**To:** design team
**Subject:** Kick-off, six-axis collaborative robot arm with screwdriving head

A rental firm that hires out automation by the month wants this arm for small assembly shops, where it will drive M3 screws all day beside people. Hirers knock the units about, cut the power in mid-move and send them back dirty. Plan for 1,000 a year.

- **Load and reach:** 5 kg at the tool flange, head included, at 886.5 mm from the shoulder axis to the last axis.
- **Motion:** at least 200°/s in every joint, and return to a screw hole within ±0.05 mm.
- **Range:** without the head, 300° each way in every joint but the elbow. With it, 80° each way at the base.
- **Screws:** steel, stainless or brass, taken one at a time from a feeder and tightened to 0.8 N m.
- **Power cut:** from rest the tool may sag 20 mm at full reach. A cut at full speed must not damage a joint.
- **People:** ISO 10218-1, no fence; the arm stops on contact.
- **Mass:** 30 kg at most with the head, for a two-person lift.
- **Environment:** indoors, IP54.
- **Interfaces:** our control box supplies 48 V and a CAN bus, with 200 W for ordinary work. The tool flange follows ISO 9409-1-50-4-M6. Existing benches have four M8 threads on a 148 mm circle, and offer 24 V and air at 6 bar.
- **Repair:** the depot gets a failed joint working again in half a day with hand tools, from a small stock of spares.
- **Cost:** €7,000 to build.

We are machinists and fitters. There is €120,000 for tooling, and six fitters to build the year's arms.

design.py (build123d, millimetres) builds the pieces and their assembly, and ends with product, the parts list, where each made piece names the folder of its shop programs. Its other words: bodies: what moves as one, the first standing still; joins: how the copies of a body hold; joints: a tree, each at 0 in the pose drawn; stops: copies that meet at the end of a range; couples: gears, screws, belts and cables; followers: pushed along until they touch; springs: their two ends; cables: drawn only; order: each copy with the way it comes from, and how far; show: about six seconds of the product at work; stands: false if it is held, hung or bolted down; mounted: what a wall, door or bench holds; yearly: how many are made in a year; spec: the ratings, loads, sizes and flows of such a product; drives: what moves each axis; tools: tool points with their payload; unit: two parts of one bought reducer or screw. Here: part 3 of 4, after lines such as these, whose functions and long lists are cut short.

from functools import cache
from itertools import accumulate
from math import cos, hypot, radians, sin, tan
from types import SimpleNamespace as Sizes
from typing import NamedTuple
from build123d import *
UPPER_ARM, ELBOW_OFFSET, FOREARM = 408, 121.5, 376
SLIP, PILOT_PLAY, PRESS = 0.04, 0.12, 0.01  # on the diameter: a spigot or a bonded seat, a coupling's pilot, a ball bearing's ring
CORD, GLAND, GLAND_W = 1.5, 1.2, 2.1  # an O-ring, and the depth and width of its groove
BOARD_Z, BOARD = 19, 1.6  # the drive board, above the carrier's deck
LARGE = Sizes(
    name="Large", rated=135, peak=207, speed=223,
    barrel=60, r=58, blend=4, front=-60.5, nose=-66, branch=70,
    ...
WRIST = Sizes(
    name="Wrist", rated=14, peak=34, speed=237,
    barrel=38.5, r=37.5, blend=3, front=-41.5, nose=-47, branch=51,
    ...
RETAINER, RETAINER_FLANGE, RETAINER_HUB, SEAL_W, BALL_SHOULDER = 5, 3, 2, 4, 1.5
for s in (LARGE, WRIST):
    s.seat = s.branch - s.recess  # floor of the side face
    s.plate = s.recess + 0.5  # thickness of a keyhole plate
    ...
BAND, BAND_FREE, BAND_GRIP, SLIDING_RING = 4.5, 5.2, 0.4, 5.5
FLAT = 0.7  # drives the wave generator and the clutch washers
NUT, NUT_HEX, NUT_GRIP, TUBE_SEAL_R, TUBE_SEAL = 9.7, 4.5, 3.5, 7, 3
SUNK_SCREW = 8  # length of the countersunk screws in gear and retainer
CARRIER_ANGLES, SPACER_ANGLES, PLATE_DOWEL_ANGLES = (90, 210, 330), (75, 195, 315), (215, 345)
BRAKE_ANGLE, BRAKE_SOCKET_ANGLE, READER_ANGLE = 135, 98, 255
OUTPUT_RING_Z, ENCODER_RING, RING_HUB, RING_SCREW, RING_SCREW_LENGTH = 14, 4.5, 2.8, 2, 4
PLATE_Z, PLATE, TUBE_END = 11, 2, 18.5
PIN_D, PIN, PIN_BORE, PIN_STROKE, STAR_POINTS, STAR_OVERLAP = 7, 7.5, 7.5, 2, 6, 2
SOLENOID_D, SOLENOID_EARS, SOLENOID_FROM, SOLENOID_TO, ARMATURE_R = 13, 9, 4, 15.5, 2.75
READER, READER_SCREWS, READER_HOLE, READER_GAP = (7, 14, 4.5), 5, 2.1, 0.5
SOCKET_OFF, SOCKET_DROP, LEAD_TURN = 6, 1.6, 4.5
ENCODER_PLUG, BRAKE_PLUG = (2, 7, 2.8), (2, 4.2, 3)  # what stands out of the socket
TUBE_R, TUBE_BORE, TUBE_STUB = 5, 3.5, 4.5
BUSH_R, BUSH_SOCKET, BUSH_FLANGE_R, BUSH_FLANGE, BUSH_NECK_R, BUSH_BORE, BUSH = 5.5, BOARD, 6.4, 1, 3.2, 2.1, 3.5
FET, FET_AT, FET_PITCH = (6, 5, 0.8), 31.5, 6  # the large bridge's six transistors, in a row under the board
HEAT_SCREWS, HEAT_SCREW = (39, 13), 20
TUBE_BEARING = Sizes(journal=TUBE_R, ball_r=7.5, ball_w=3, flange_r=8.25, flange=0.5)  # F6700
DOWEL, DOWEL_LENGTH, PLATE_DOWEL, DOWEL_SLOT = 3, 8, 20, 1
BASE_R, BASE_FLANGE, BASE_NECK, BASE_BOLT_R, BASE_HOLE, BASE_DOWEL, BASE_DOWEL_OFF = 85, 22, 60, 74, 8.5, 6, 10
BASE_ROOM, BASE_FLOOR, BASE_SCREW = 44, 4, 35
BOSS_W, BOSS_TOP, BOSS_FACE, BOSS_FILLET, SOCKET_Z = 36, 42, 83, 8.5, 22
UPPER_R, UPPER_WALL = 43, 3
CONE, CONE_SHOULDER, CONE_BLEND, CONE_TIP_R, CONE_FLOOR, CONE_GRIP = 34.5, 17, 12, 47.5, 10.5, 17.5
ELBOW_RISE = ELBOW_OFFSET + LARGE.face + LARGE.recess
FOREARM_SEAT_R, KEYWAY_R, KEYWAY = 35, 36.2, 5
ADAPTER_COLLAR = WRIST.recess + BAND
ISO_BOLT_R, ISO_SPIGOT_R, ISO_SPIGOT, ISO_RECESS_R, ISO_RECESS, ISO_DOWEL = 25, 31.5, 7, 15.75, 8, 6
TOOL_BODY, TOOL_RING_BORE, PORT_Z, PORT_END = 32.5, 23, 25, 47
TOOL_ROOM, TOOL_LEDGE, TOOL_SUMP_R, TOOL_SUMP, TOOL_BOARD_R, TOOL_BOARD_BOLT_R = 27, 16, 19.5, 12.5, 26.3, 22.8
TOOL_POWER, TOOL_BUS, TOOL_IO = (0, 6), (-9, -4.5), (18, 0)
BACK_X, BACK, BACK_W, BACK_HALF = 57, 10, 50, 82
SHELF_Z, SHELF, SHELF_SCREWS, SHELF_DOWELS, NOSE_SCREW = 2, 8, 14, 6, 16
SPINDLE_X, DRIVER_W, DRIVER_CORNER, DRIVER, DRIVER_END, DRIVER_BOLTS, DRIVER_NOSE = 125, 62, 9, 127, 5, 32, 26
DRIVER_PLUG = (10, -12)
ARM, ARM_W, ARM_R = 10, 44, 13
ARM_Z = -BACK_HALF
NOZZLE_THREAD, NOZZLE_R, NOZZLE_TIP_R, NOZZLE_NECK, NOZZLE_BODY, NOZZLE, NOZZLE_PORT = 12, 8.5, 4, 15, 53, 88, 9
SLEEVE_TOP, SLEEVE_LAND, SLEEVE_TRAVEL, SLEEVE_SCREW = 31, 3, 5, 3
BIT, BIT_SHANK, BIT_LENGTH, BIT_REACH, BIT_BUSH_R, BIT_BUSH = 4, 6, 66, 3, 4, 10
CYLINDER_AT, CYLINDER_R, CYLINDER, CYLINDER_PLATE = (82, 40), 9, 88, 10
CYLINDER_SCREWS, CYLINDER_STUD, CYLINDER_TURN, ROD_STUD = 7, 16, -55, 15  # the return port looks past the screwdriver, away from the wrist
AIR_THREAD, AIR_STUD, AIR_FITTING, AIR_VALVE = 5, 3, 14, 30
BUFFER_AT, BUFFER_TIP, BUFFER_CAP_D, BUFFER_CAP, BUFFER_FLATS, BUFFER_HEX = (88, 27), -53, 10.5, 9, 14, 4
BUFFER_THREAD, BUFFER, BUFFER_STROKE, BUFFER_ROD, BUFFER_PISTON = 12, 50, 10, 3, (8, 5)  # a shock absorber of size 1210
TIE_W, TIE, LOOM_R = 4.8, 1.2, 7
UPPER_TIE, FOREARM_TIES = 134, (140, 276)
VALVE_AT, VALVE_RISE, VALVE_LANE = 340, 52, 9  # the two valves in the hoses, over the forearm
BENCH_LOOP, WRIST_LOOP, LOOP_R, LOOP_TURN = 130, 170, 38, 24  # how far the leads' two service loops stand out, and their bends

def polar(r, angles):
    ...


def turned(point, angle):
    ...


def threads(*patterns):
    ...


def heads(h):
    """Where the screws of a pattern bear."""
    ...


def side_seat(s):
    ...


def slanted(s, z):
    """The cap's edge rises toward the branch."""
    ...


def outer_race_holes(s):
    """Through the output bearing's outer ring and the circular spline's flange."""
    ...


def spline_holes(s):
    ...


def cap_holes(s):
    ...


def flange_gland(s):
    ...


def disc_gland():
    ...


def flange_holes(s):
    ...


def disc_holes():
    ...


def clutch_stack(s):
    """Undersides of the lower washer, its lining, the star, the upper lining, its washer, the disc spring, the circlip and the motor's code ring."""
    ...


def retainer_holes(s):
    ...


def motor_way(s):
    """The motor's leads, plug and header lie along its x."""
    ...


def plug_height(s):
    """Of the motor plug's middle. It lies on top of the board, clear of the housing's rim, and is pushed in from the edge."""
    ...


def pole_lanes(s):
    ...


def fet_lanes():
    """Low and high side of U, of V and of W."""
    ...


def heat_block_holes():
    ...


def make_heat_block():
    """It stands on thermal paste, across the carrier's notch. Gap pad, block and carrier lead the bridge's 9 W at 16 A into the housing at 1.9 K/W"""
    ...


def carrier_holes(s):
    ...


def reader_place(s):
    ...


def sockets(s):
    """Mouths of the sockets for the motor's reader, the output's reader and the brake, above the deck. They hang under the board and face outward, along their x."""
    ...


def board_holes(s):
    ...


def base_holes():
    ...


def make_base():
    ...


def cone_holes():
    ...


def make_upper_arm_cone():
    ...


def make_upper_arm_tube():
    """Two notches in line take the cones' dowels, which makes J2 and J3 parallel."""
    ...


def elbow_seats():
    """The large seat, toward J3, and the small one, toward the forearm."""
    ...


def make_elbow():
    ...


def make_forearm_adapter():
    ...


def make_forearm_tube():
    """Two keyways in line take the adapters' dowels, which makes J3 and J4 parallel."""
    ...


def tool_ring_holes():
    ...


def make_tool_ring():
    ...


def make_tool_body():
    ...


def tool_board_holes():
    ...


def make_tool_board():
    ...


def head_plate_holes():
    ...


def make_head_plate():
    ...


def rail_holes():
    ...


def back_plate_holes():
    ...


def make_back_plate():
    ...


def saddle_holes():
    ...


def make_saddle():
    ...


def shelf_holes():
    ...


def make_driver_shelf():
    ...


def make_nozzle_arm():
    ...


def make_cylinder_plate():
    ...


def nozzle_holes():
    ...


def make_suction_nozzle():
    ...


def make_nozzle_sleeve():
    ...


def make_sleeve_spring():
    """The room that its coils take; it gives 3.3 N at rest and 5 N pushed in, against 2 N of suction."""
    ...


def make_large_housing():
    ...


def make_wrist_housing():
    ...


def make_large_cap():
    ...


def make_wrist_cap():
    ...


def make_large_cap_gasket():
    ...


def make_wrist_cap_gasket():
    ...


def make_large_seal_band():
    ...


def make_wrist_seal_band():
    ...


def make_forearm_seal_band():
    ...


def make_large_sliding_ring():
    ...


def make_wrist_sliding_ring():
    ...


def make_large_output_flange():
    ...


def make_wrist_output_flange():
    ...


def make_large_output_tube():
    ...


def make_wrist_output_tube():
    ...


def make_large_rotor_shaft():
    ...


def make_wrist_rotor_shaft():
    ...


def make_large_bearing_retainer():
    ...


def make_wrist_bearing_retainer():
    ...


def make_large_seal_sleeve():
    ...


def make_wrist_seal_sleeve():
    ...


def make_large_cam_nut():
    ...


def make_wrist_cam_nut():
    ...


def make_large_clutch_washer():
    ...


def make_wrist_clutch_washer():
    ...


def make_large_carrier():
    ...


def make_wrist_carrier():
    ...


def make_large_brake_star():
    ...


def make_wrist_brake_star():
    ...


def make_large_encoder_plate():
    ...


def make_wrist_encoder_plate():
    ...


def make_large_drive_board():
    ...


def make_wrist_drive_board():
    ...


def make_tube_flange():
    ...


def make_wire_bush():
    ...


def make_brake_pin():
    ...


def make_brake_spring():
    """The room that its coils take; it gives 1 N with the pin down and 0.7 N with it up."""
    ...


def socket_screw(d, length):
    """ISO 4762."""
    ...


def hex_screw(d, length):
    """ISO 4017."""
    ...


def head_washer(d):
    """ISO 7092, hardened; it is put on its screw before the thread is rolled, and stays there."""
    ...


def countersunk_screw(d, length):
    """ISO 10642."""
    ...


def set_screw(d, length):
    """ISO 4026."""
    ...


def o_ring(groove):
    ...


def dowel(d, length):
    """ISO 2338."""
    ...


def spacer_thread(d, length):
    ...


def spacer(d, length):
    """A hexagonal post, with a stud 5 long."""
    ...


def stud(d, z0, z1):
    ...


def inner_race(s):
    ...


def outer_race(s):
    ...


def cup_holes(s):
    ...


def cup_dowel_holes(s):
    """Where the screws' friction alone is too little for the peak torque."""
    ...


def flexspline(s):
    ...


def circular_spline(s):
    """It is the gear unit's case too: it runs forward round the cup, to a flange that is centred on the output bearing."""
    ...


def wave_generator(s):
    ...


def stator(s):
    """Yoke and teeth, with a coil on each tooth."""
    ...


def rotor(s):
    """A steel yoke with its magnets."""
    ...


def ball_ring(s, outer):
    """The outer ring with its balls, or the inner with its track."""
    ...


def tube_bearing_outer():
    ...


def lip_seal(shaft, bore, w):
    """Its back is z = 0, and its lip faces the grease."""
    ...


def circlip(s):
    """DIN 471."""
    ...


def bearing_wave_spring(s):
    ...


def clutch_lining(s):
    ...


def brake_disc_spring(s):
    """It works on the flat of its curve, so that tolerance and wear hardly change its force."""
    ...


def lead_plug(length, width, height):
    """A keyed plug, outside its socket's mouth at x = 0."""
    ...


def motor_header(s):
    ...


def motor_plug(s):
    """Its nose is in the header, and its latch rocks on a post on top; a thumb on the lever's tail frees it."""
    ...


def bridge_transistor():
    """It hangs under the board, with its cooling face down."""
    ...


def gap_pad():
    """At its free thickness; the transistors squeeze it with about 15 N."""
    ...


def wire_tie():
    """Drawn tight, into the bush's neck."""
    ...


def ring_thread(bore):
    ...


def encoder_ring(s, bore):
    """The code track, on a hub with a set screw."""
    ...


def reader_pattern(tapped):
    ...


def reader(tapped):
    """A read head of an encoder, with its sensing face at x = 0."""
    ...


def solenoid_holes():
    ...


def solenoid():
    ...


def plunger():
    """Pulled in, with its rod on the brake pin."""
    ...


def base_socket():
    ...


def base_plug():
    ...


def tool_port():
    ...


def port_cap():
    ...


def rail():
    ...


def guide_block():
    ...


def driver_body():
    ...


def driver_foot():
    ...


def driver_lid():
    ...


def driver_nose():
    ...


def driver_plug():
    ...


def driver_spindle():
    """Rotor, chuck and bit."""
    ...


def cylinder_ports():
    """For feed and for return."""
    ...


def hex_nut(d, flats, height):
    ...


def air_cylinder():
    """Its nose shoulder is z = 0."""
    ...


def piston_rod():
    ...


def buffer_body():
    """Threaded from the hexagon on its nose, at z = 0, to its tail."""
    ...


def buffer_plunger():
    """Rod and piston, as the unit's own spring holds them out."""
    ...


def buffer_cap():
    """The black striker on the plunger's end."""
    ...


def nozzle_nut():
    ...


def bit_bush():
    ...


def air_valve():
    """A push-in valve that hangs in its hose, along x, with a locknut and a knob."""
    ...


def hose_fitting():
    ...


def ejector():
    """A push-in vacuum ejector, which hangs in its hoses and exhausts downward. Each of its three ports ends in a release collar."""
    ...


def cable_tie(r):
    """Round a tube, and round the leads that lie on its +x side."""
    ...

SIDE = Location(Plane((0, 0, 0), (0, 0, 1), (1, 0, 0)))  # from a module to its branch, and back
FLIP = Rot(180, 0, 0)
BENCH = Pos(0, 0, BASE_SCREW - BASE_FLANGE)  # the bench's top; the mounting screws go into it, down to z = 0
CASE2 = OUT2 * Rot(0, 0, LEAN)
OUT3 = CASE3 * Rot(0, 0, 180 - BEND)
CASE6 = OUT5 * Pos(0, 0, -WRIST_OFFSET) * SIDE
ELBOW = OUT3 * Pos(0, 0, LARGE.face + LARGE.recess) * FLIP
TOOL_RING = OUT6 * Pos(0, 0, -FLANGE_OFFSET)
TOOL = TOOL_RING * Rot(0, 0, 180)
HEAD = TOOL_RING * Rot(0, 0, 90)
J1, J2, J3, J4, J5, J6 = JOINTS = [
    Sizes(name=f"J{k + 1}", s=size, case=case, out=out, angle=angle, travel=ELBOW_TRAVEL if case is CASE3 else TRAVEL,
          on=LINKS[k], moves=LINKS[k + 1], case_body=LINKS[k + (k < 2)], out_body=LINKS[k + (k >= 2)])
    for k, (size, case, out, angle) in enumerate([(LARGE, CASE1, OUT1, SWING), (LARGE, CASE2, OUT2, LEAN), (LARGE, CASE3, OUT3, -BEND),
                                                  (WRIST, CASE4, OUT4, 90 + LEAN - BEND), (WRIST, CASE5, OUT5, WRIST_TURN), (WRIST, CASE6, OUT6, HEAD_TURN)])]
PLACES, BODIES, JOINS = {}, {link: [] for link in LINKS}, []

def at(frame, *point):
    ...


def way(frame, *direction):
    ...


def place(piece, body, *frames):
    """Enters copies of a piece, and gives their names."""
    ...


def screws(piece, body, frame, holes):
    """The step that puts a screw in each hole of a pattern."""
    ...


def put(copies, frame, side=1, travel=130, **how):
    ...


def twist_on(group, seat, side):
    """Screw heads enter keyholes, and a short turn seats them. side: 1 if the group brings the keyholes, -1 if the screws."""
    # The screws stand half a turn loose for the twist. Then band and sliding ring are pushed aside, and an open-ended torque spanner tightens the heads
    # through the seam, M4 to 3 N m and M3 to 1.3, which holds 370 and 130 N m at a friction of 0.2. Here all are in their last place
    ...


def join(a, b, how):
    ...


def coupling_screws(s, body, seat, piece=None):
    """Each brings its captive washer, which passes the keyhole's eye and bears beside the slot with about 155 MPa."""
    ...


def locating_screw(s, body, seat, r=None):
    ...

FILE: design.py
def module(j):
    """Lays out one joint, and gives the steps that build it on the bench."""
    s, case, out = j.s, j.case, j.out
    fixed, driven, spinning, braking = j.case_body, j.out_body, f"{j.name} rotor", f"{j.name} brake"
    deck, low_side = case * Pos(0, 0, s.deck), case * Rot(0, 0, 180)  # a key reaches the set screws over the low side of the rim
    brake = deck * Rot(0, 0, BRAKE_ANGLE) * Pos(s.pin_r, 0)

    def sized(piece, body, z=0):
        return place(f"{s.name} {piece}", body, {driven: out, spinning: low_side}.get(body, case) * Pos(0, 0, z))

    def code_ring(piece, body, frame, tip):
        head = frame * heads(ring_thread(tip))[0]
        return [put(place(f"{s.name} {piece}", body, frame), case), put(place("Ring screw", body, head), head, 1, 6)]

    def lined(which, washer_z, lining_z, side):
        washer, lining, group = sized("clutch washer", spinning, washer_z), sized("clutch lining", spinning, lining_z), f"{j.name} {which} clutch plate"
        join(lining, washer, "glue")
        return [{"group": group, "steps": [{"put": washer}, put(lining, case, side, 10)]}, put([f"@{group}"], case)]

    # motor; its front bearing is clamped at both rings, and holds the wave generator both ways against the gear's thrust of 170 N (50 in the wrist). The rear one floats on its spring.
    shell, coils, magnets, shaft = sized("housing", fixed), sized("stator", fixed), sized("rotor", spinning), sized("rotor shaft", spinning)
    retainer, seal, track = sized("bearing retainer", fixed), sized("lip seal", fixed, s.web + SEAL_W), sized("seal sleeve", spinning)
    front, rear = [sized("ball bearing outer", fixed, z) + sized("ball bearing inner", spinning, z) for z in (s.ball_z, s.spigot_z)]
    preload, back = sized("bearing wave spring", fixed, s.spigot_z + s.ball_w), sized("carrier", fixed)
    join(coils, shell, "glue")
    join(magnets, shaft, "glue")
    join(seal, retainer, "press")
    join(front[1:] + rear[1:], shaft, "press")
    # gear and output; the two lip seals, the two O-rings and liquid sealant under the gear's flange close the grease room
    # The gear unit comes from its maker with both splines in mesh. Its pilot enters the housing first, and then the cup slides over the wave generator while the shaft is turned.
    spline, cam, cup = sized("circular spline", fixed), sized("wave generator", spinning), sized("flexspline", driven)
    nut, tube_seal = sized("cam nut", spinning, s.cam_z), place("Tube seal", spinning, case * Pos(0, 0, s.cam_z - NUT + TUBE_SEAL))
    outer, inner, flange, tube = sized("output bearing outer", fixed), sized("output bearing inner", driven), sized("output flange", driven), sized("output tube", driven)
    pin = place("Flange dowel", driven, out * Pos(-s.flange_bolt_r, 0, s.race_z - DOWEL_LENGTH / 2))
    disc = place("Tube flange", driven, out * Pos(0, 0, s.face))
    flange_seal, disc_seal = sized("flange O-ring", driven, flange_gland(s)[1] + GLAND_W / 2), place("Tube flange O-ring", driven, out * Pos(0, 0, s.face + disc_gland()[1] + GLAND_W / 2))
    band, sleeve = sized("seal band", fixed, s.front - BAND / 2), sized("sliding ring", fixed, s.front - BAND - SLIDING_RING + SLIP / 2)
    cup_pins = place("Flange dowel", driven, *[out * heads(h)[0] * FLIP for h in cup_dowel_holes(s)])
    join(tube_seal, nut, "press")
    join(pin + cup_pins, inner, "press")
    join(tube, disc, "glue")
    join(band, shell, "press")  # held by its own stretch
    # brake, encoders and drive
    under_z, under_lining_z, star_z, over_lining_z, over_z, spring_z, clip_z, ring_z = clutch_stack(s)
    clip = sized("circlip", spinning, clip_z)
    clutch = [*lined("lower", under_z, under_lining_z, 1), put(sized("brake star", spinning, star_z), case), *lined("upper", over_z, over_lining_z, -1),
              put(sized("brake disc spring", spinning, spring_z), case), put(clip, case)]
    # The star has no join. The disc spring presses it between two dry linings on keyed washers, at a mean radius of 15.75 (10.5 in the wrist). At a friction of 0.3 to 0.45
    # it slips at 2.1 to 3.1 N m (0.38 to 0.57): through the gear that is over the peak torque, and under the gear's momentary limit of 370 N m (70).
    spring, bolt = place("Brake spring", fixed, brake * Pos(0, 0, -PIN_BORE)), place("Brake pin", braking, brake * Pos(0, 0, -PIN_BORE))
    coil, rod = place("Brake solenoid", fixed, brake), place("Solenoid plunger", braking, brake)
    plate, board = sized("encoder plate", fixed, s.deck + PLATE_Z), sized("drive board", fixed, s.deck + BOARD_Z)
    plate_pins = place("Plate dowel", fixed, *[deck * Pos(*p, PLATE_Z + PLATE - PLATE_DOWEL) for p in polar(s.spacer_r, PLATE_DOWEL_ANGLES)])
    steady_seat = deck * Pos(0, 0, PLATE_Z + PLATE + TUBE_BEARING.flange - TUBE_BEARING.ball_w)
    steady = place("Tube bearing outer", fixed, steady_seat) + place("Tube bearing inner", driven, steady_seat)
    above = deck * reader_place(s) * Pos(0, 0, PLATE_Z + PLATE)
    motor_reader, output_reader = place("Motor encoder reader", fixed, above * Pos(0, 0, -PLATE - READER[2])), place("Output encoder reader", fixed, above)
    join(clip, shaft, "snap")
    join(plate_pins, back, "press")
    join(steady[:1], plate, "press")
    cooling, bridge, leads = [], [], deck * motor_way(s)
    if s is LARGE:
        sink, pad = place("Heat block", fixed, leads), place("Gap pad", fixed, leads)
        transistors = place("Bridge transistor", fixed, *[leads * Pos(FET_AT, y, BOARD_Z) for y in fet_lanes()])
        join(pad, sink, "glue")
        join(transistors, board, "solder")
        cooling, bridge = [put(sink, case), screws("Heat block screw", fixed, leads, heat_block_holes()), put(pad, case)], [put(transistors, case, -1, 10)]
    connector = leads * Pos(s.header_mouth, 0, plug_height(s) - s.deck)
    header, plug = place(f"{s.name} motor header", fixed, connector), place(f"{s.name} motor plug", fixed, connector)
    join(header, board, "solder")
    join(plug, header, "snap")
    # The wires are tied in a bush at the output flange and in another in the board, with 3 of slack between. They twist only in the tube, and lie still at every terminal.
    (outlet, outlet_tie), (inlet, inlet_tie) = [(place("Wire bush", body, frame), place("Wire tie", body, frame * Pos(0, 0, (BUSH_FLANGE + BUSH) / 2)))
                                                for body, frame in ((driven, out * Pos(0, 0, s.face - BUSH_SOCKET) * FLIP), (fixed, case * Pos(0, 0, s.board_top)))]
    for bush, seat, tie in ((outlet, tube, outlet_tie), (inlet, board, inlet_tie)):
        join(bush, seat, "glue")
        join(tie, bush, "tie")
    spacers = polar(s.spacer_r, SPACER_ANGLES)
    j.motor, j.gear, j.solenoid, j.brake_stop, j.spring, j.brake = coils + magnets, cam + cup, coil + rod, bolt + back, spring[0], brake
    return {"group": j.name, "steps": [
        {"put": shell}, put(coils, case), put(front, case, -1),
        {"group": f"{j.name} armature", "steps": [{"put": shaft}, put(magnets, case), put(rear, case)]}, put([f"@{j.name} armature"], case),
        put(preload, case), put(back, case), screws(f"{s.name} carrier screw", fixed, case, carrier_holes(s)[0]), put(plate_pins, case), put(track, case, -1),
        {"group": f"{j.name} retainer", "steps": [{"put": retainer}, put(seal, case, -1)]}, put([f"@{j.name} retainer"], case, -1), screws("Retainer screw", fixed, case, retainer_holes(s)),
        put(cam, case, -1), put(nut, case, -1), put(tube_seal, case, -1),
        {"group": f"{j.name} gear", "steps": [{"put": outer + inner}, put(pin, case, -1), put(cup, case), *[put([p], case) for p in cup_pins], screws(f"{s.name} cup screw", driven, out, cup_holes(s)),
                                              put(spline, case), screws(f"{s.name} spline screw", fixed, case, spline_holes(s))]},
        put([f"@{j.name} gear"], case, -1), screws(f"{s.name} bearing screw", fixed, case, outer_race_holes(s)), put(band, case, -1), put(sleeve, case, -1),
        {"group": f"{j.name} flange", "steps": [{"put": flange}, put(flange_seal, case)]}, put([f"@{j.name} flange"], case, -1), screws(f"{s.name} flange screw", driven, out, flange_holes(s)[0]),
        {"group": f"{j.name} tube", "steps": [{"put": disc}, put(disc_seal, case), put(tube, case), put(outlet, case, -1)]}, put([f"@{j.name} tube"], case, -1, 150),
        screws("Tube flange screw", driven, out * Pos(0, 0, s.face), disc_holes()),
        put(spring, case), put(bolt, case), *clutch, *code_ring("motor encoder ring", spinning, low_side * Pos(0, 0, ring_z), s.stub - FLAT),
        put(place("Plate spacer", fixed, *[deck * Pos(*p) for p in spacers]), case),
        {"group": f"{j.name} encoders", "steps": [
            {"put": plate}, put(steady, case), put(motor_reader, case, -1), put(output_reader, case), screws("Reader screw", fixed, above, reader_pattern(False)),
            put(coil + rod, case), screws("Solenoid screw", fixed, brake, solenoid_holes())]},
        put([f"@{j.name} encoders"], case), *code_ring("output encoder ring", driven, low_side * Pos(0, 0, s.deck + OUTPUT_RING_Z + ENCODER_RING) * FLIP, TUBE_STUB),
        put(place("Board spacer", fixed, *[deck * Pos(*p, PLATE_Z + PLATE) for p in spacers]), case),
        put(place(f"{s.name} cap post", fixed, *[deck * Rot(0, 0, a) * Pos(s.post_r, 0) for a in s.post_angles]), case), *cooling,
        {"group": f"{j.name} drive", "steps": [{"put": board}, *bridge, put(header, case, 1, 20), put(inlet, case, 1, 20)]}, put([f"@{j.name} drive"], case),
        screws("Board screw", fixed, deck * Pos(0, 0, BOARD_Z), board_holes(s)), put(plug, connector * SIDE, 1, s.plug_nose + 1),
        *[put(place(f"{job} plug", fixed, deck * socket), deck * socket * SIDE, 1, 4) for job, socket in zip(("Encoder", "Encoder", "Brake"), sockets(s))],
        {"put": outlet_tie + inlet_tie, "in_place": "tied"}]}


def closing(j):
    s = j.s
    return [put(place(f"{s.name} cap gasket", j.case_body, j.case * Location(slanted(s, s.rim))), j.case, 1, 60),
            put(place(f"{s.name} cap", j.case_body, j.case), j.case, 1, 60), screws("Cap screw", j.case_body, j.case, cap_holes(s))]


def branch(j):
    return j.case * Location(side_seat(j.s))


def flange_seat(j):
    return j.out * Pos(0, 0, j.s.face)


BASE_SOCKET = BENCH * Pos(BOSS_FACE, 0, SOCKET_Z) * SIDE
TOOL_PORT = TOOL * Pos(WRIST.r, 0, PORT_Z) * SIDE


def cone_screws(seat):
    """Each comes in from the side, and runs along the tube into its pocket."""
    return [{"put": place("Cone screw", "upper arm", seat * head), "path": [[50 * v for v in way(seat, 0, 0, 1)], [150 * v for v in way(seat, *point, 0)]]}
            for head, point in zip(heads(cone_holes()[0]), cone_holes()[0].points)]


def lower_arm():
    """Base, J1, J2, the upper arm and J3."""
    socket, plug = place("Base socket", "base", BASE_SOCKET), place("Base plug", "base", BASE_SOCKET)
    steps = [{"put": place("Base", "base", BENCH)}, screws("Mounting screw", "base", BENCH, base_holes()[0]), put(socket + plug, BASE_SOCKET, 1, 30)]
    for j, r in ((J1, BASE_NECK), (J2, LARGE.r)):
        steps += [*coupling_screws(LARGE, j.out_body, flange_seat(j)), module(j), twist_on(j.name, flange_seat(j), 1), locating_screw(LARGE, j.out_body, flange_seat(j), r)]
    cones, tube = place("Upper arm cone", "upper arm", branch(J2), branch(J3)), place("Upper arm tube", "upper arm", branch(J2) * Pos(0, 0, CONE_FLOOR))
    pins = place("Link dowel", "upper arm", *[branch(j) * heads(cone_holes()[1])[0] * Pos(0, 0, -DOWEL_LENGTH / 2) for j in (J2, J3)])
    join(cones, tube, "glue")
    for pin, cone in zip(pins, cones):
        join([pin], [cone], "press")
    return steps + [
        {"group": "upper link", "steps": [{"put": cones[:1]}, put(pins[:1], branch(J2), 1, 40), put(tube, branch(J2), 1, 40),
                                          {"group": "far cone", "steps": [{"put": cones[1:]}, put(pins[1:], branch(J3), 1, 40)]}, put(["@far cone"], branch(J2), 1, 40)]},
        put(["@upper link"], branch(J2), 1, 20),
        *cone_screws(branch(J2)), locating_screw(LARGE, "upper arm", branch(J2)), module(J3), put(["@J3"], branch(J2), 1, 20),
        *cone_screws(branch(J3)), locating_screw(LARGE, "upper arm", branch(J3))]


def forearm_and_wrist():
    large, small = [ELBOW * Location(seat) for seat in elbow_seats()]
    adapters, tube = place("Forearm adapter", "forearm", small, branch(J4)), place("Forearm tube", "forearm", small * Pos(0, 0, ADAPTER_COLLAR))
    bands = place("Forearm seal band", "forearm", *[seat * Pos(0, 0, WRIST.recess + BAND / 2) for seat in (small, branch(J4))])
    join(adapters, tube, "glue")
    ends = []
    for end, seat, band, adapter in zip(("near adapter", "far adapter"), (small, branch(J4)), bands, adapters):
        key = seat * Pos(KEYWAY_R - 0.2 - DOWEL_LENGTH, 0, ADAPTER_COLLAR + KEYWAY / 2) * SIDE
        pin = place("Link dowel", "forearm", key)
        join(pin, [adapter], "press")
        ends += [{"group": end, "steps": [{"put": [adapter]}, put(pin, key, 1, 15)]}, put([f"@{end}"], seat, -1, 40), put([band], seat, -1, 20)]
    steps = [{"group": "elbow", "steps": [{"put": place("Elbow", "forearm", ELBOW)}, *coupling_screws(LARGE, "forearm", large), *coupling_screws(WRIST, "forearm", small)]},
             twist_on("elbow", large, -1), locating_screw(LARGE, "forearm", large),
             {"group": "fore link", "steps": [{"put": tube}, *ends]},
             twist_on("fore link", small, 1), locating_screw(WRIST, "forearm", small)]
    for j in (J4, J5, J6):
        bench = module(j)
        bench["steps"] += coupling_screws(WRIST, j.case_body, branch(j))
        steps += [bench, twist_on(j.name, branch(j), -1), locating_screw(WRIST, j.case_body, branch(j))]
    return steps


def tool_end():
    body, seat, board = "tool end", flange_seat(J6), TOOL * Pos(0, 0, TOOL_LEDGE)
    return [{"group": "tool", "steps": [
        {"put": place("Tool body", body, TOOL)}, put(place("Tool board", body, board), TOOL, 1, 40), screws("Board screw", body, board, tool_board_holes()),
        put(place("Tool port", body, TOOL_PORT), TOOL_PORT, 1, 20), put(place("Port cap", body, TOOL_PORT), TOOL_PORT, 1, 20),
        put(place("Tool ring", body, TOOL_RING), TOOL, 1, 20), screws("Tool ring screw", body, TOOL_RING, tool_ring_holes()[0]),
        *coupling_screws(WRIST, body, seat, "Tool coupling screw")]}, twist_on("tool", seat, -1), locating_screw(WRIST, body, seat)]


DRIVER_FOOT = HEAD * Pos(SPINDLE_X, 0, SHELF_Z + SHELF)
CYLINDER_NOSE = HEAD * Pos(*CYLINDER_AT, BACK_HALF) * Rot(0, 0, CYLINDER_TURN)
BUFFER_NOSE = HEAD * Pos(*BUFFER_AT, BUFFER_TIP + BUFFER_CAP + BUFFER_STROKE)
NOZZLE_SEAT = HEAD * Pos(SPINDLE_X, 0, ARM_Z) * Rot(0, 0, -90)
FITTING = NOZZLE_SEAT * Pos(NOZZLE_R, 0, -NOZZLE_PORT) * SIDE
FEED_PORT, RETURN_PORT = [CYLINDER_NOSE * Location(port.face) for port in cylinder_ports()]
EJECTOR = HEAD * Pos(147, 90, 149) * Rot(0, 20, 0)
TIES = [CASE2 * Pos(UPPER_TIE, 0, 0) * SIDE * Rot(0, 0, 225), *[OUT3 * Pos(x, 0, -ELBOW_OFFSET) * SIDE * Rot(0, 0, turn) for x, turn in zip(FOREARM_TIES, (-125, -90))]]
FEED_VALVE, RETURN_VALVE = [TIES[2] * Pos(VALVE_RISE, lane, VALVE_AT - FOREARM_TIES[1]) * SIDE for lane in (-VALVE_LANE, VALVE_LANE)]

def screwdriving_head():
    body, outward = "tool end", HEAD * SIDE
    plate, pin = place("Head plate", body, HEAD), place("Head dowel", body, HEAD * Pos(0, ISO_BOLT_R, -6.5))
    saddle, nozzle, bush = place("Saddle", "slide", HEAD), place("Suction nozzle", body, NOZZLE_SEAT), place("Bit bush", body, NOZZLE_SEAT * Pos(0, 0, NOZZLE_NECK - BIT_BUSH))
    shelf_pins = place("Shelf dowel", "slide", *[HEAD * hole * Pos(0, 0, -DOWEL_LENGTH / 2) for hole in heads(saddle_holes()[2])])
    nose_screw = HEAD * heads(shelf_holes()[-1])[0] * Pos(0, 0, NOSE_SCREW - (DRIVER_W - DRIVER_NOSE) / 2)
    stop_screw = NOZZLE_SEAT * heads(nozzle_holes()[1])[0] * Pos(0, 0, -0.5)
    join(pin, plate, "press")
    join(shelf_pins, saddle, "press")
    join(bush, nozzle, "press")
    ties = place("Upper arm tie", "upper arm", TIES[0]) + place("Forearm tie", "forearm", *TIES[1:])
    join(ties[:1], ["Upper arm tube-1"], "tie")
    join(ties[1:], ["Forearm tube-1"], "tie")
    driver = [copy for part in ("body", "foot", "lid", "nose") for copy in place(f"Screwdriver {part}", "slide", DRIVER_FOOT)]
    driver += place("Screwdriver plug", "slide", DRIVER_FOOT * Pos(*DRIVER_PLUG, DRIVER)) + place("Screwdriver spindle", "spindle", DRIVER_FOOT)
    buffer = place("Buffer body", "slide", BUFFER_NOSE) + place("Buffer plunger", "buffer", BUFFER_NOSE) + place("Buffer cap", "buffer", BUFFER_NOSE)
    return [{"group": "head", "steps": [
        {"put": place("Back plate", body, HEAD)}, put(plate, outward, -1, 20), screws("Head screw M5x16", body, HEAD, back_plate_holes()[0]), put(pin, HEAD, 1, 20),
        put(place("Guide rail", body, HEAD), outward, 1, 20), screws("Head screw M3x10", body, HEAD, rail_holes()), put(place("Guide block", "slide", HEAD), HEAD),
        put(saddle, outward, 1, 20), screws("Head screw M3x10", "slide", HEAD, saddle_holes()[0]), put(shelf_pins, HEAD, 1, 15),
        {"group": "screwdriver", "steps": [{"put": place("Driver shelf", "slide", HEAD)}, put(driver, HEAD, 1, 170), screws("Head screw M4x8", "slide", HEAD, shelf_holes()[1]),
                                           put(place("Nose screw", "slide", nose_screw), nose_screw, 1, 25),
                                           {"group": "shock absorber", "steps": [{"put": buffer}, put(place("Buffer nut", "slide", HEAD * Pos(*BUFFER_AT, SHELF_Z) * FLIP), HEAD, 1, 30)]},
                                           put(["@shock absorber"], HEAD, -1, 30)]},
        put(["@screwdriver"], HEAD, 1, 240), screws("Head screw M4x10", "slide", HEAD, shelf_holes()[0]),
        {"group": "nozzle", "steps": [{"put": place("Nozzle arm", body, HEAD)}, put(nozzle, HEAD, -1, 30), put(bush, HEAD, 1, 20),
                                      put(place("Sleeve spring", body, NOZZLE_SEAT * Pos(0, 0, -SLEEVE_TOP)), HEAD, -1, 60), put(place("Nozzle sleeve", "sleeve", NOZZLE_SEAT), HEAD, -1, 30),
                                      put(place("Sleeve screw", body, stop_screw), stop_screw, 1, 10),
                                      put(place("Nozzle nut", body, NOZZLE_SEAT * Pos(0, 0, ARM)), HEAD, 1, 20), put(place("Hose fitting", body, FITTING), FITTING, 1, 20)]},
        put(["@nozzle"], HEAD, -1), screws("Head screw M4x14", body, HEAD, back_plate_holes()[1]),
        {"group": "cylinder", "steps": [
            {"put": place("Cylinder plate", body, HEAD)}, put(place("Air cylinder", body, CYLINDER_NOSE) + place("Piston rod", "slide", CYLINDER_NOSE), HEAD),
            put(place("Cylinder nut", body, HEAD * Pos(*CYLINDER_AT, BACK_HALF - CYLINDER_PLATE) * FLIP), HEAD, -1), *[put(place("Hose fitting", body, port), port, 1, 20) for port in (FEED_PORT, RETURN_PORT)]]},
        put(["@cylinder"], HEAD, 1, 200), screws("Head screw M4x14", body, HEAD, back_plate_holes()[3]),
        put(place("Rod nut", "slide", HEAD * Pos(*CYLINDER_AT, SHELF_Z) * FLIP), HEAD, -1, 100)]},
        put(["@head"], HEAD, -1, 200), screws("Head screw M6x12", body, HEAD, head_plate_holes()[0]), put(place("Vacuum ejector", body, EJECTOR), HEAD),
        *[put(place(valve, "forearm", frame), frame, 1, 30) for valve, frame in (("Feed regulator", FEED_VALVE), ("Return throttle", RETURN_VALVE))], {"put": ties, "in_place": "tied"}]


# Screws and nuts in metal take thread locker, which also seals the retainer screws' through holes.
# Each joint's wires are threaded and tied on the bench. They are led to the next board as the arm is built, and pinned into their plugs before the caps go on.
ORDER = lower_arm() + forearm_and_wrist() + tool_end() + [step for j in JOINTS for step in closing(j)] + screwdriving_head()

# ================================================================ wiring
# The four fine-stranded wires of the harness: colour, place in the round bundle, lane where they lie side by side, and pole of the terminal or plug.
WIRES = [Sizes(colour="red", x=0.45, y=1, lane=2.05, pole=0.5, power=True), Sizes(colour="black", x=0.45, y=-1, lane=0, pole=-0.5, power=True),
         Sizes(colour="blue", x=-1, y=0.5, lane=-1.55, pole=0.5, power=False), Sizes(colour="white", x=-1, y=-0.5, lane=-2.6, pole=-0.5, power=False)]
POWER_WIRE, WRIST_WIRE, SENSOR_WIRE, BEND_RATIO = 2, 1.6, 1.1, 3.3
BUS_WIRE, BUS_PITCH, BUS_PLUG, TERMINAL_MOUTH, TOOL_PITCH = 1, 2, 5.5, 3, 3.96


def run(body, frame, *stations):
    """Stations of a cable: a point and a direction each."""
    return [[body, at(frame, *point), way(frame, *direction)] for point, direction in stations]


def bent(body, frame, d, *corners):
    """Stations of a wire of that diameter, which runs from corner to corner and rounds each."""
    points = [Vector(*corner) for corner in corners]
    ways = [(b - a).normalized() for a, b in zip(points, points[1:])]
    stations = [(points[0], ways[0])]
    for corner, before, after in zip(points[1:], ways, ways[1:]):
        back = BEND_RATIO * d * tan(radians(before.get_angle(after)) / 2)
        stations += [(corner - before * back, before), (corner + after * back, after)]
    return run(body, frame, *stations, (points[-1], ways[-1]))


def backward(stations):
    return [[body, point, [-v for v in direction]] for body, point, direction in reversed(stations)]


UP, DOWN, INWARD, OUTWARD = (0, 0, 1), (0, 0, -1), (-1, 0, 0), (1, 0, 0)


def wire_end(s, w, terminal, socket):
    """In its screw terminal, or in its bus plug."""
    if w.power:
        return Vector(terminal[0] + s.terminal_depth - 1, terminal[1] + w.pole * s.terminal_pitch, s.board_top + TERMINAL_MOUTH)
    return Vector(socket[0], socket[1] + w.pole * BUS_PITCH, s.board_top + BUS_PLUG)


def through_branch(j, w):
    """From the side face, up the well and past the carrier, and over the edge of the board."""
    s, r = j.s, BEND_RATIO * POWER_WIRE
    neck, lane, end = s.seat - BUSH_SOCKET - BUSH, s.edge_power[1] + w.lane, wire_end(s, w, s.edge_power, s.edge_bus)
    rising = run(j.case_body, j.case, ((neck, w.y, -w.x), INWARD), ((s.riser + 0.5 - w.x, w.y, r), UP), ((s.riser + 0.5 - w.x, w.lane, s.carrier_z - 4), UP),
                 ((s.riser, w.lane, s.deck - 3), UP))
    if w.power:
        return rising + run(j.case_body, j.case, ((s.riser, lane, end.Z - s.riser + end.X), UP), (end, INWARD))
    start, r = Vector(s.riser, lane, end.Z), BEND_RATIO * BUS_WIRE
    along = (end - start).normalized()
    return rising + run(j.case_body, j.case, (start, UP), (start + (along + UP) * r, along), (end + (Vector(UP) - along) * r, along), (end, DOWN))


def through_tube(j, w):
    """From the bush on the output flange up the tube, where the wires twist, through the bush in the board, and in a slack arch to their terminals."""
    s, d = j.s, (POWER_WIRE if j.s is LARGE else WRIST_WIRE) if w.power else BUS_WIRE
    r, end, foot = BEND_RATIO * d, wire_end(s, w, s.centre_power, s.centre_bus), Vector(w.x, w.y, s.board_top)
    crest = foot + (0, 0, BUSH + r)
    arch = (crest, crest - (1.6 * r, 0), end + (0.6 * r, 0)) if w.power else (crest - (0, 0, 0.2 * r), end + (0, 0, 1.35 * r))
    halfway = (j.case.inverse() * j.out * Rot(0, 0, 180)).x_axis.direction.get_signed_angle(Vector(1, 0, 0)) / 2
    return (run(j.out_body, j.out, *[((-w.x, -w.y, s.face - BUSH_SOCKET - z), UP) for z in (BUSH, 0)]) + run(j.case_body, j.case * Rot(0, 0, halfway), ((w.x, w.y, 0), UP))
            + bent(j.case_body, j.case, d, foot, *arch, end))


def cable(d, colour, stations):
    return {"d": d, "finish": f"{colour} plastic", "through": stations}


def harness(w):
    """One colour's seven lengths, from the base socket to the tool board."""
    top, (x, y) = TOOL_LEDGE + BOARD, TOOL_POWER if w.power else TOOL_BUS
    lane = w.pole * (TOOL_PITCH if w.power else BUS_PITCH)
    loop = [((8, -9 - lane, top + 6), OUTWARD), ((15.5 + lane, -1.5, top + 6), (0, 1, 0)), ((8, y + lane, top + 4.5), INWARD)] * w.power
    elbow = run("forearm", ELBOW, ((-w.x, w.y, ELBOW_RISE - 32), UP), ((32, w.y, ELBOW_RISE + w.x), OUTWARD), ((FOREARM / 2, -2 * w.x, ELBOW_RISE + 2 * w.y), OUTWARD))
    lengths = [
        run("base", BENCH, *[((along, -w.y, SOCKET_Z - w.x), INWARD) for along in (BOSS_FACE - 12, 18)]) + through_tube(J1, w),
        backward(through_branch(J1, w)[1:]) + through_tube(J2, w),
        backward(through_branch(J2, w)) + run("upper arm", CASE2, ((UPPER_ARM / 2, 0, -2 * w.lane), OUTWARD)) + through_branch(J3, w),
        backward(through_tube(J3, w)) + elbow + through_branch(J4, w),
        backward(through_tube(J4, w)) + through_branch(J5, w)[1:],
        backward(through_tube(J5, w)) + through_branch(J6, w)[1:],
        backward(through_tube(J6, w)) + run("tool end", TOOL, *loop, ((x, y + lane, top + (4 if w.power else 2.5)), INWARD))]
    return [cable((POWER_WIRE if k < 4 else WRIST_WIRE) if w.power else BUS_WIRE, w.colour, stations) for k, stations in enumerate(lengths)]


def motor_lead(j, pole, row):
    """From the winding out through the carrier's notch, up past the board's edge and back into the plug. The bow is the slack that lets the plug out of its header."""
    s, y = j.s, pole_lanes(j.s)[pole]
    d, apart, foot = SENSOR_WIRE if pole == "T" else s.phase_wire, s.phase_wire + 0.2, 2 * s.winding + s.stack
    inner, outer = s.phase_r + row * apart, s.lead_drop + row * apart
    low, high = foot + 0.5 + BEND_RATIO * s.phase_wire + (s.rows - 1 - row) * apart, plug_height(s) + (row - (s.rows - 1) / 2) * s.phase_pitch
    corners = (inner, y, foot), (inner, y, low), (outer, y, low), (outer, y, high), (s.header_mouth + s.motor_plug[0], y, high)
    return cable(d, "white" if pole == "T" else "black", bent(j.case_body, j.case * motor_way(s), d, *corners))


def joint_leads(j):
    """The motor's leads, the solenoid's pair and both encoder cables, to their plugs."""
    s, body = j.s, j.case_body
    deck = j.case * Pos(0, 0, s.deck)
    readers, (motor, output, brake), r, x = deck * reader_place(s), [deck * socket for socket in sockets(s)], LEAD_TURN, ENCODER_PLUG[0]
    low = BOARD_Z - SOCKET_DROP - 2 * r

    def round_the_plate(socket, y=0):
        return run(body, socket, ((x, y, -2 * r), OUTWARD), ((x + r, y, -r), UP), ((x, y, 0), INWARD))

    coil = j.brake * Rot(0, 0, BRAKE_SOCKET_ANGLE - BRAKE_ANGLE)
    return [
        *[motor_lead(j, pole, row) for pole in s.poles for row in range(s.rows)],
        *[cable(0.8, colour, run(body, coil, ((off, 0.1 - SOLENOID_D / 2, low), (0, -1, 0))) + round_the_plate(brake, off)) for off, colour in ((0.6, "red"), (-0.6, "black"))],
        cable(1.2, "grey", run(body, readers, ((READER[0], -SOCKET_OFF, low), OUTWARD)) + round_the_plate(motor)),
        cable(1.2, "grey", run(body, readers, ((READER[0] / 2, READER[1] / 2, PLATE_Z + PLATE + 1), (0, 1, 0)))
              + run(body, output, ((x - 2, 2 * r, -1), OUTWARD), ((x + r, r, -0.5), (0, -1, 0)), ((x, 0, 0), INWARD)))]


def side_by_side(lane, tier, *turns):
    """Stations of one of several leads that wind about together. A turn is the middle's point, its heading in the xy plane, and its climb."""
    return [(Vector(*point) + (*turned((0, lane), heading), tier), (*turned((1, 0), heading), climb)) for point, heading, climb in turns]


def along_arm(lane, valve_lane, tier=0):
    """The head's leads come up from a service loop on the bench, and are tied to the upper arm and the forearm. Between the last tie and the valves a second loop hangs out for the wrist."""
    (upper, near, far), rise, r, turn = TIES, LOOM_R / 2 + tier, LOOP_R, LOOP_TURN
    bench, hanging, inlet = BENCH * Pos(0, 480, 3) * Rot(0, 0, -90), far * SIDE, VALVE_AT - FOREARM_TIES[1] - AIR_VALVE / 2
    lying = [((0, 0), 0, 0), ((r, -r), -90, 0), ((r, r - BENCH_LOOP), -90, 0), ((2 * r, -BENCH_LOOP), 0, 0), ((3 * r, r - BENCH_LOOP), 90, 0), ((3 * r, -r), 90, 0), ((4 * r, 0), 0, 0)]
    outward = [((6 + turn, turn, WRIST.r + 2), 90, -0.2), ((-r, WRIST_LOOP - r, -25), 90, -0.4), ((0, WRIST_LOOP, -30), 0, 0.2), ((r, WRIST_LOOP - r, -8), -90, 0.5)]
    return (run("base", bench, *side_by_side(lane, tier, *lying)) + run("base", BENCH, ((-40 + lane, 120 + tier, 150 + tier), (-0.15, -0.9, 1)))
            + run("upper arm", upper, ((UPPER_R + rise, lane, -6), UP), ((UPPER_R + rise, lane, 6), UP))
            + run("upper arm", CASE2, ((262, lane, -70 - tier), (1, 0, -0.5)), ((335 - tier, lane, -135 - tier), (1, 0, -1.3)))
            + run("forearm", OUT3, ((20, 12 + lane, -178 - tier), (1, 0.7, 0)))
            + [station for tie in (near, far) for station in run("forearm", tie, ((WRIST.r + rise, lane, -6), UP), ((WRIST.r + rise, lane, 6), UP))]
            + run("forearm", hanging, *side_by_side(-lane, tier, *outward), *side_by_side(-valve_lane, 0, ((inlet - turn, turn, VALVE_RISE), -90, 0.1), ((inlet, 0, VALVE_RISE), 0, 0))))


def valved_hose(side, valve, onward):
    """A hose's two lengths, before and after its valve, which hangs in it and goes with it as the loop pays out."""
    return [cable(4, "black", along_arm(5 * side, VALVE_LANE * side)), cable(4, "black", run("forearm", valve, ((AIR_VALVE / 2, 0, 0), OUTWARD)) + onward)]


def head_leads():
    """Both of the cylinder's hoses run on past it and come back in a bow, which is their slack for the wrist."""
    x, y = CYLINDER_AT
    return [
        cable(6, "black", along_arm(0, 2 * VALVE_LANE)[:-1] + run("wrist 2", CASE6, ((45, 10, 66), (-1, 0, 0.15))) + run("tool end", HEAD, ((72, -8, 180), (1, 0, 0.3)))
              + run("slide", DRIVER_FOOT * Pos(*DRIVER_PLUG, DRIVER), ((-21, 0, 67), OUTWARD), ((0, 0, 46), DOWN))),
        *valved_hose(-1, FEED_VALVE, run("tool end", HEAD, ((30, 70, 189), (1, 0.3, 0)), ((x + 22, y + 54, 180), (1, 0, -0.2)), ((x + 46, y + 27, 179), (0, -1, 0.3)), ((x + 12, y, 195), INWARD))
                     + run("tool end", FEED_PORT, ((0, 0, AIR_FITTING), DOWN))),
        *valved_hose(1, RETURN_VALVE, run("tool end", HEAD, ((30, 82, 182), OUTWARD), ((x + 32, y + 62, 149), (1, 0.3, -0.9)), ((x + 76, y + 60, 99), DOWN), ((x + 56, y + 38, 80), (-1, -0.8, 0)))
                     + run("tool end", RETURN_PORT, ((0, 0, AIR_FITTING), DOWN))),
        cable(4, "black", along_arm(0, 0, 5) + run("forearm", FEED_VALVE, ((0.8 * AIR_VALVE, -VALVE_LANE, 0), OUTWARD))
              + run("tool end", HEAD, ((30, 75, 186), OUTWARD)) + run("tool end", EJECTOR, ((-20, 0, 0), OUTWARD))),
        cable(4, "white", run("tool end", EJECTOR, ((20, 0, 0), OUTWARD))
              + run("tool end", HEAD, ((175, 9, 112), (-0.15, -1, -0.3)), ((135, -140, 10), (-0.2, -0.35, -1)), ((SPINDLE_X, -105, -100), (0, 1, -0.1))) + run("tool end", FITTING, ((0, 0, AIR_FITTING), DOWN)))]


def copies(piece, shape):
    return [frame * shape for frame in PLACES[piece]]


if __name__ == "__main__":
    assembly = Compound(children=[
        *copies("Base", make_base()),  # Base
        *copies("Upper arm cone", make_upper_arm_cone()),  # Upper arm cone
        *copies("Upper arm tube", make_upper_arm_tube()),  # Upper arm tube
        *copies("Elbow", make_elbow()),  # Elbow
        *copies("Forearm adapter", make_forearm_adapter()),  # Forearm adapter
        *copies("Forearm tube", make_forearm_tube()),  # Forearm tube
        *copies("Forearm seal band", make_forearm_seal_band()),  # Forearm seal band
        *copies("Link dowel", dowel(DOWEL, DOWEL_LENGTH)),  # Link dowel
        *copies("Tool ring", make_tool_ring()),  # Tool ring
        *copies("Tool body", make_tool_body()),  # Tool body
        *copies("Tool board", make_tool_board()),  # Tool board
        *copies("Large housing", make_large_housing()),  # Large housing
        *copies("Large cap", make_large_cap()),  # Large cap
        *copies("Large cap gasket", make_large_cap_gasket()),  # Large cap gasket
        *copies("Large seal band", make_large_seal_band()),  # Large seal band
        *copies("Large sliding ring", make_large_sliding_ring()),  # Large sliding ring
        *copies("Large output flange", make_large_output_flange()),  # Large output flange
        *copies("Large output tube", make_large_output_tube()),  # Large output tube
        *copies("Large rotor shaft", make_large_rotor_shaft()),  # Large rotor shaft
        *copies("Large bearing retainer", make_large_bearing_retainer()),  # Large bearing retainer
        *copies("Large seal sleeve", make_large_seal_sleeve()),  # Large seal sleeve
        *copies("Large cam nut", make_large_cam_nut()),  # Large cam nut
        *copies("Large clutch washer", make_large_clutch_washer()),  # Large clutch washer
        *copies("Large carrier", make_large_carrier()),  # Large carrier
        *copies("Large brake star", make_large_brake_star()),  # Large brake star
        *copies("Large encoder plate", make_large_encoder_plate()),  # Large encoder plate
        *copies("Large drive board", make_large_drive_board()),  # Large drive board
        *copies("Large stator", stator(LARGE)),  # Large stator
        *copies("Large rotor", rotor(LARGE)),  # Large rotor
        *copies("Large circular spline", circular_spline(LARGE)),  # Large circular spline
        *copies("Large flexspline", flexspline(LARGE)),  # Large flexspline
        *copies("Large wave generator", wave_generator(LARGE)),  # Large wave generator
        *copies("Large output bearing outer", outer_race(LARGE)),  # Large output bearing outer
        *copies("Large output bearing inner", inner_race(LARGE)),  # Large output bearing inner
        *copies("Large ball bearing outer", ball_ring(LARGE, True)),  # Large ball bearing outer
        *copies("Large ball bearing inner", ball_ring(LARGE, False)),  # Large ball bearing inner
        *copies("Large lip seal", lip_seal(LARGE.track_r, LARGE.seal_r, SEAL_W)),  # Large lip seal
        *copies("Large circlip", circlip(LARGE)),  # Large circlip
        *copies("Large bearing wave spring", bearing_wave_spring(LARGE)),  # Large bearing wave spring
        *copies("Large brake disc spring", brake_disc_spring(LARGE)),  # Large brake disc spring
        *copies("Large clutch lining", clutch_lining(LARGE)),  # Large clutch lining
        *copies("Large motor header", motor_header(LARGE)),  # Large motor header
        *copies("Large motor plug", motor_plug(LARGE)),  # Large motor plug
        *copies("Large flange O-ring", o_ring(flange_gland(LARGE))),  # Large flange O-ring
        *copies("Large motor encoder ring", encoder_ring(LARGE, LARGE.stub)),  # Large motor encoder ring
        *copies("Large output encoder ring", encoder_ring(LARGE, TUBE_STUB)),  # Large output encoder ring
        *copies("Large coupling screw", hex_screw(LARGE.bolt, LARGE.bolt_length)),  # Large coupling screw
        *copies("Large coupling washer", head_washer(LARGE.bolt)),  # Large coupling washer
        *copies("Large locating screw", socket_screw(LARGE.locator, LARGE.locator_length)),  # Large locating screw
        *copies("Large carrier screw", socket_screw(LARGE.carrier_bolt, LARGE.carrier_bolt_length)),  # Large carrier screw
        *copies("Large spline screw", countersunk_screw(LARGE.spline_bolt, SUNK_SCREW)),  # Large spline screw
        *copies("Large cup screw", socket_screw(LARGE.cup_bolt, LARGE.cup_bolt_length)),  # Large cup screw
        *copies("Large bearing screw", socket_screw(LARGE.bearing_bolt, LARGE.bearing_bolt_length)),  # Large bearing screw
        *copies("Large flange screw", socket_screw(LARGE.flange_bolt, LARGE.flange_bolt_length)),  # Large flange screw
        *copies("Wrist housing", make_wrist_housing()),  # Wrist housing
        *copies("Wrist cap", make_wrist_cap()),  # Wrist cap
        *copies("Wrist cap gasket", make_wrist_cap_gasket()),  # Wrist cap gasket
        *copies("Wrist seal band", make_wrist_seal_band()),  # Wrist seal band
        *copies("Wrist sliding ring", make_wrist_sliding_ring()),  # Wrist sliding ring
        *copies("Wrist output flange", make_wrist_output_flange()),  # Wrist output flange
        *copies("Wrist output tube", make_wrist_output_tube()),  # Wrist output tube
        *copies("Wrist rotor shaft", make_wrist_rotor_shaft()),  # Wrist rotor shaft
        *copies("Wrist bearing retainer", make_wrist_bearing_retainer()),  # Wrist bearing retainer
        *copies("Wrist seal sleeve", make_wrist_seal_sleeve()),  # Wrist seal sleeve
        *copies("Wrist cam nut", make_wrist_cam_nut()),  # Wrist cam nut
        *copies("Wrist clutch washer", make_wrist_clutch_washer()),  # Wrist clutch washer
        *copies("Wrist carrier", make_wrist_carrier()),  # Wrist carrier
        *copies("Wrist brake star", make_wrist_brake_star()),  # Wrist brake star
        *copies("Wrist encoder plate", make_wrist_encoder_plate()),  # Wrist encoder plate
        *copies("Wrist drive board", make_wrist_drive_board()),  # Wrist drive board
        *copies("Wrist stator", stator(WRIST)),  # Wrist stator
        *copies("Wrist rotor", rotor(WRIST)),  # Wrist rotor
        *copies("Wrist circular spline", circular_spline(WRIST)),  # Wrist circular spline
        *copies("Wrist flexspline", flexspline(WRIST)),  # Wrist flexspline
        *copies("Wrist wave generator", wave_generator(WRIST)),  # Wrist wave generator
        *copies("Wrist output bearing outer", outer_race(WRIST)),  # Wrist output bearing outer
        *copies("Wrist output bearing inner", inner_race(WRIST)),  # Wrist output bearing inner
        *copies("Wrist ball bearing outer", ball_ring(WRIST, True)),  # Wrist ball bearing outer
        *copies("Wrist ball bearing inner", ball_ring(WRIST, False)),  # Wrist ball bearing inner
        *copies("Wrist lip seal", lip_seal(WRIST.track_r, WRIST.seal_r, SEAL_W)),  # Wrist lip seal
        *copies("Wrist circlip", circlip(WRIST)),  # Wrist circlip
        *copies("Wrist bearing wave spring", bearing_wave_spring(WRIST)),  # Wrist bearing wave spring
        *copies("Wrist brake disc spring", brake_disc_spring(WRIST)),  # Wrist brake disc spring
        *copies("Wrist clutch lining", clutch_lining(WRIST)),  # Wrist clutch lining
        *copies("Wrist motor header", motor_header(WRIST)),  # Wrist motor header
        *copies("Wrist motor plug", motor_plug(WRIST)),  # Wrist motor plug
        *copies("Wrist flange O-ring", o_ring(flange_gland(WRIST))),  # Wrist flange O-ring
        *copies("Wrist motor encoder ring", encoder_ring(WRIST, WRIST.stub)),  # Wrist motor encoder ring
        *copies("Wrist output encoder ring", encoder_ring(WRIST, TUBE_STUB)),  # Wrist output encoder ring
        *copies("Wrist coupling screw", hex_screw(WRIST.bolt, WRIST.bolt_length)),  # Wrist coupling screw
        *copies("Wrist coupling washer", head_washer(WRIST.bolt)),  # Wrist coupling washer
        *copies("Wrist locating screw", socket_screw(WRIST.locator, WRIST.locator_length)),  # Wrist locating screw
        *copies("Wrist carrier screw", socket_screw(WRIST.carrier_bolt, WRIST.carrier_bolt_length)),  # Wrist carrier screw
        *copies("Wrist spline screw", countersunk_screw(WRIST.spline_bolt, SUNK_SCREW)),  # Wrist spline screw
        *copies("Wrist cup screw", socket_screw(WRIST.cup_bolt, WRIST.cup_bolt_length)),  # Wrist cup screw
        *copies("Wrist bearing screw", socket_screw(WRIST.bearing_bolt, WRIST.bearing_bolt_length)),  # Wrist bearing screw
        *copies("Wrist flange screw", socket_screw(WRIST.flange_bolt, WRIST.flange_bolt_length)),  # Wrist flange screw
        *copies("Tube flange", make_tube_flange()),  # Tube flange
        *copies("Wire bush", make_wire_bush()),  # Wire bush
        *copies("Wire tie", wire_tie()),  # Wire tie
        *copies("Heat block", make_heat_block()),  # Heat block
        *copies("Heat block screw", socket_screw(3, HEAT_SCREW)),  # Heat block screw
        *copies("Gap pad", gap_pad()),  # Gap pad
        *copies("Bridge transistor", bridge_transistor()),  # Bridge transistor
        *copies("Retainer screw", countersunk_screw(2.5, SUNK_SCREW)),  # Retainer screw
        *copies("Tube flange O-ring", o_ring(disc_gland())),  # Tube flange O-ring
        *copies("Tube seal", lip_seal(TUBE_R, TUBE_SEAL_R, TUBE_SEAL)),  # Tube seal
        *copies("Tube bearing outer", tube_bearing_outer()),  # Tube bearing outer
        *copies("Tube bearing inner", ball_ring(TUBE_BEARING, False)),  # Tube bearing inner
        *copies("Brake pin", make_brake_pin()),  # Brake pin
        *copies("Brake spring", make_brake_spring()),  # Brake spring
        *copies("Brake plug", lead_plug(*BRAKE_PLUG)),  # Brake plug
        *copies("Encoder plug", lead_plug(*ENCODER_PLUG)),  # Encoder plug
        *copies("Brake solenoid", solenoid()),  # Brake solenoid
        *copies("Solenoid plunger", plunger()),  # Solenoid plunger
        *copies("Motor encoder reader", reader(True)),  # Motor encoder reader
        *copies("Output encoder reader", reader(False)),  # Output encoder reader
        *copies("Large cap post", spacer(3, LARGE.post)),  # Large cap post
        *copies("Wrist cap post", spacer(3, WRIST.post)),  # Wrist cap post
        *copies("Plate spacer", spacer(2.5, PLATE_Z)),  # Plate spacer
        *copies("Board spacer", spacer(2.5, BOARD_Z - PLATE_Z - PLATE)),  # Board spacer
        *copies("Flange dowel", dowel(DOWEL, DOWEL_LENGTH)),  # Flange dowel
        *copies("Plate dowel", dowel(DOWEL, PLATE_DOWEL)),  # Plate dowel
        *copies("Ring screw", set_screw(RING_SCREW, RING_SCREW_LENGTH)),  # Ring screw
        *copies("Tube flange screw", countersunk_screw(2.5, 8)),  # Tube flange screw
        *copies("Reader screw", socket_screw(2, 8)),  # Reader screw
        *copies("Solenoid screw", socket_screw(2, 3)),  # Solenoid screw
        *copies("Board screw", socket_screw(2.5, 6)),  # Board screw
        *copies("Cap screw", socket_screw(3, 8)),  # Cap screw
        *copies("Cone screw", socket_screw(4, 25)),  # Cone screw
        *copies("Mounting screw", socket_screw(8, BASE_SCREW)),  # Mounting screw
        *copies("Base socket", base_socket()),  # Base socket
        *copies("Base plug", base_plug()),  # Base plug
        *copies("Tool ring screw", countersunk_screw(2.5, 10)),  # Tool ring screw
        *copies("Tool coupling screw", hex_screw(3, 10)),  # Tool coupling screw
        *copies("Tool port", tool_port()),  # Tool port
        *copies("Port cap", port_cap()),  # Port cap
        *copies("Head plate", make_head_plate()),  # Head plate
        *copies("Back plate", make_back_plate()),  # Back plate
        *copies("Saddle", make_saddle()),  # Saddle
        *copies("Driver shelf", make_driver_shelf()),  # Driver shelf
        *copies("Nozzle arm", make_nozzle_arm()),  # Nozzle arm
        *copies("Cylinder plate", make_cylinder_plate()),  # Cylinder plate
        *copies("Suction nozzle", make_suction_nozzle()),  # Suction nozzle
        *copies("Nozzle sleeve", make_nozzle_sleeve()),  # Nozzle sleeve
        *copies("Sleeve spring", make_sleeve_spring()),  # Sleeve spring
        *copies("Sleeve screw", set_screw(SLEEVE_SCREW, 4)),  # Sleeve screw
        *copies("Bit bush", bit_bush()),  # Bit bush
        *copies("Shelf dowel", dowel(DOWEL, DOWEL_LENGTH)),  # Shelf dowel
        *copies("Nose screw", set_screw(4, NOSE_SCREW)),  # Nose screw
        *copies("Guide rail", rail()),  # Guide rail
        *copies("Guide block", guide_block()),  # Guide block
        *copies("Screwdriver body", driver_body()),  # Screwdriver body
        *copies("Screwdriver foot", driver_foot()),  # Screwdriver foot
        *copies("Screwdriver lid", driver_lid()),  # Screwdriver lid
        *copies("Screwdriver nose", driver_nose()),  # Screwdriver nose
        *copies("Screwdriver plug", driver_plug()),  # Screwdriver plug
        *copies("Screwdriver spindle", driver_spindle()),  # Screwdriver spindle
        *copies("Air cylinder", air_cylinder()),  # Air cylinder
        *copies("Piston rod", piston_rod()),  # Piston rod
        *copies("Cylinder nut", hex_nut(10, 14, 4)),  # Cylinder nut
        *copies("Rod nut", hex_nut(5, 8, 4.7)),  # Rod nut
        *copies("Buffer body", buffer_body()),  # Buffer body
        *copies("Buffer plunger", buffer_plunger()),  # Buffer plunger
        *copies("Buffer cap", buffer_cap()),  # Buffer cap
        *copies("Buffer nut", hex_nut(BUFFER_THREAD, BUFFER_FLATS, BUFFER_HEX)),  # Buffer nut
        *copies("Nozzle nut", nozzle_nut()),  # Nozzle nut
        *copies("Hose fitting", hose_fitting()),  # Hose fitting
        *copies("Head dowel", dowel(ISO_DOWEL, 12)),  # Head dowel
        *copies("Head screw M3x10", socket_screw(3, 10)),  # Head screw M3x10
        *copies("Head screw M4x8", socket_screw(4, 8)),  # Head screw M4x8
        *copies("Head screw M4x10", socket_screw(4, 10)),  # Head screw M4x10
        *copies("Head screw M4x14", socket_screw(4, 14)),  # Head screw M4x14
        *copies("Head screw M5x16", socket_screw(5, 16)),  # Head screw M5x16
        *copies("Head screw M6x12", socket_screw(6, 12)),  # Head screw M6x12
        *copies("Upper arm tie", cable_tie(UPPER_R)),  # Upper arm tie
        *copies("Forearm tie", cable_tie(WRIST.r)),  # Forearm tie
        *copies("Vacuum ejector", ejector()),  # Vacuum ejector
        *copies("Feed regulator", air_valve()),  # Feed regulator
        *copies("Return throttle", air_valve()),  # Return throttle
    ])


# ================================================================ product
ORANGE, BLACK, SILVER = "#e08a30 paint", "#1c1d20 paint", "aluminium"
AL = "aluminium 6061-T6"
CASTING = "aluminium A356"  # the foundry heat treats it to T6 before it is machined


def made(name, material, finish, **more):
    return {name: {"folder": name.lower().replace(" ", "_"), "material": material, "finish": finish, **more}}


def bought(name, sold_as, finish=None, grams=None, material=None, **more):
    return {name: {key: value for key, value in dict(bought=sold_as, finish=finish, grams=grams, material=material, **more).items() if value is not None}}


def black_screw(name, standard, d, length):
    return bought(name, f"{standard} M{d}x{length}", "blackened steel")


def post(name, d, length):
    return bought(name, f"hexagon spacer M{d} x {length}, male-female", "nickel", round(0.18 * length, 1), "brass", threads=stud(d, 0, -5) + threads(spacer_thread(d, length)))
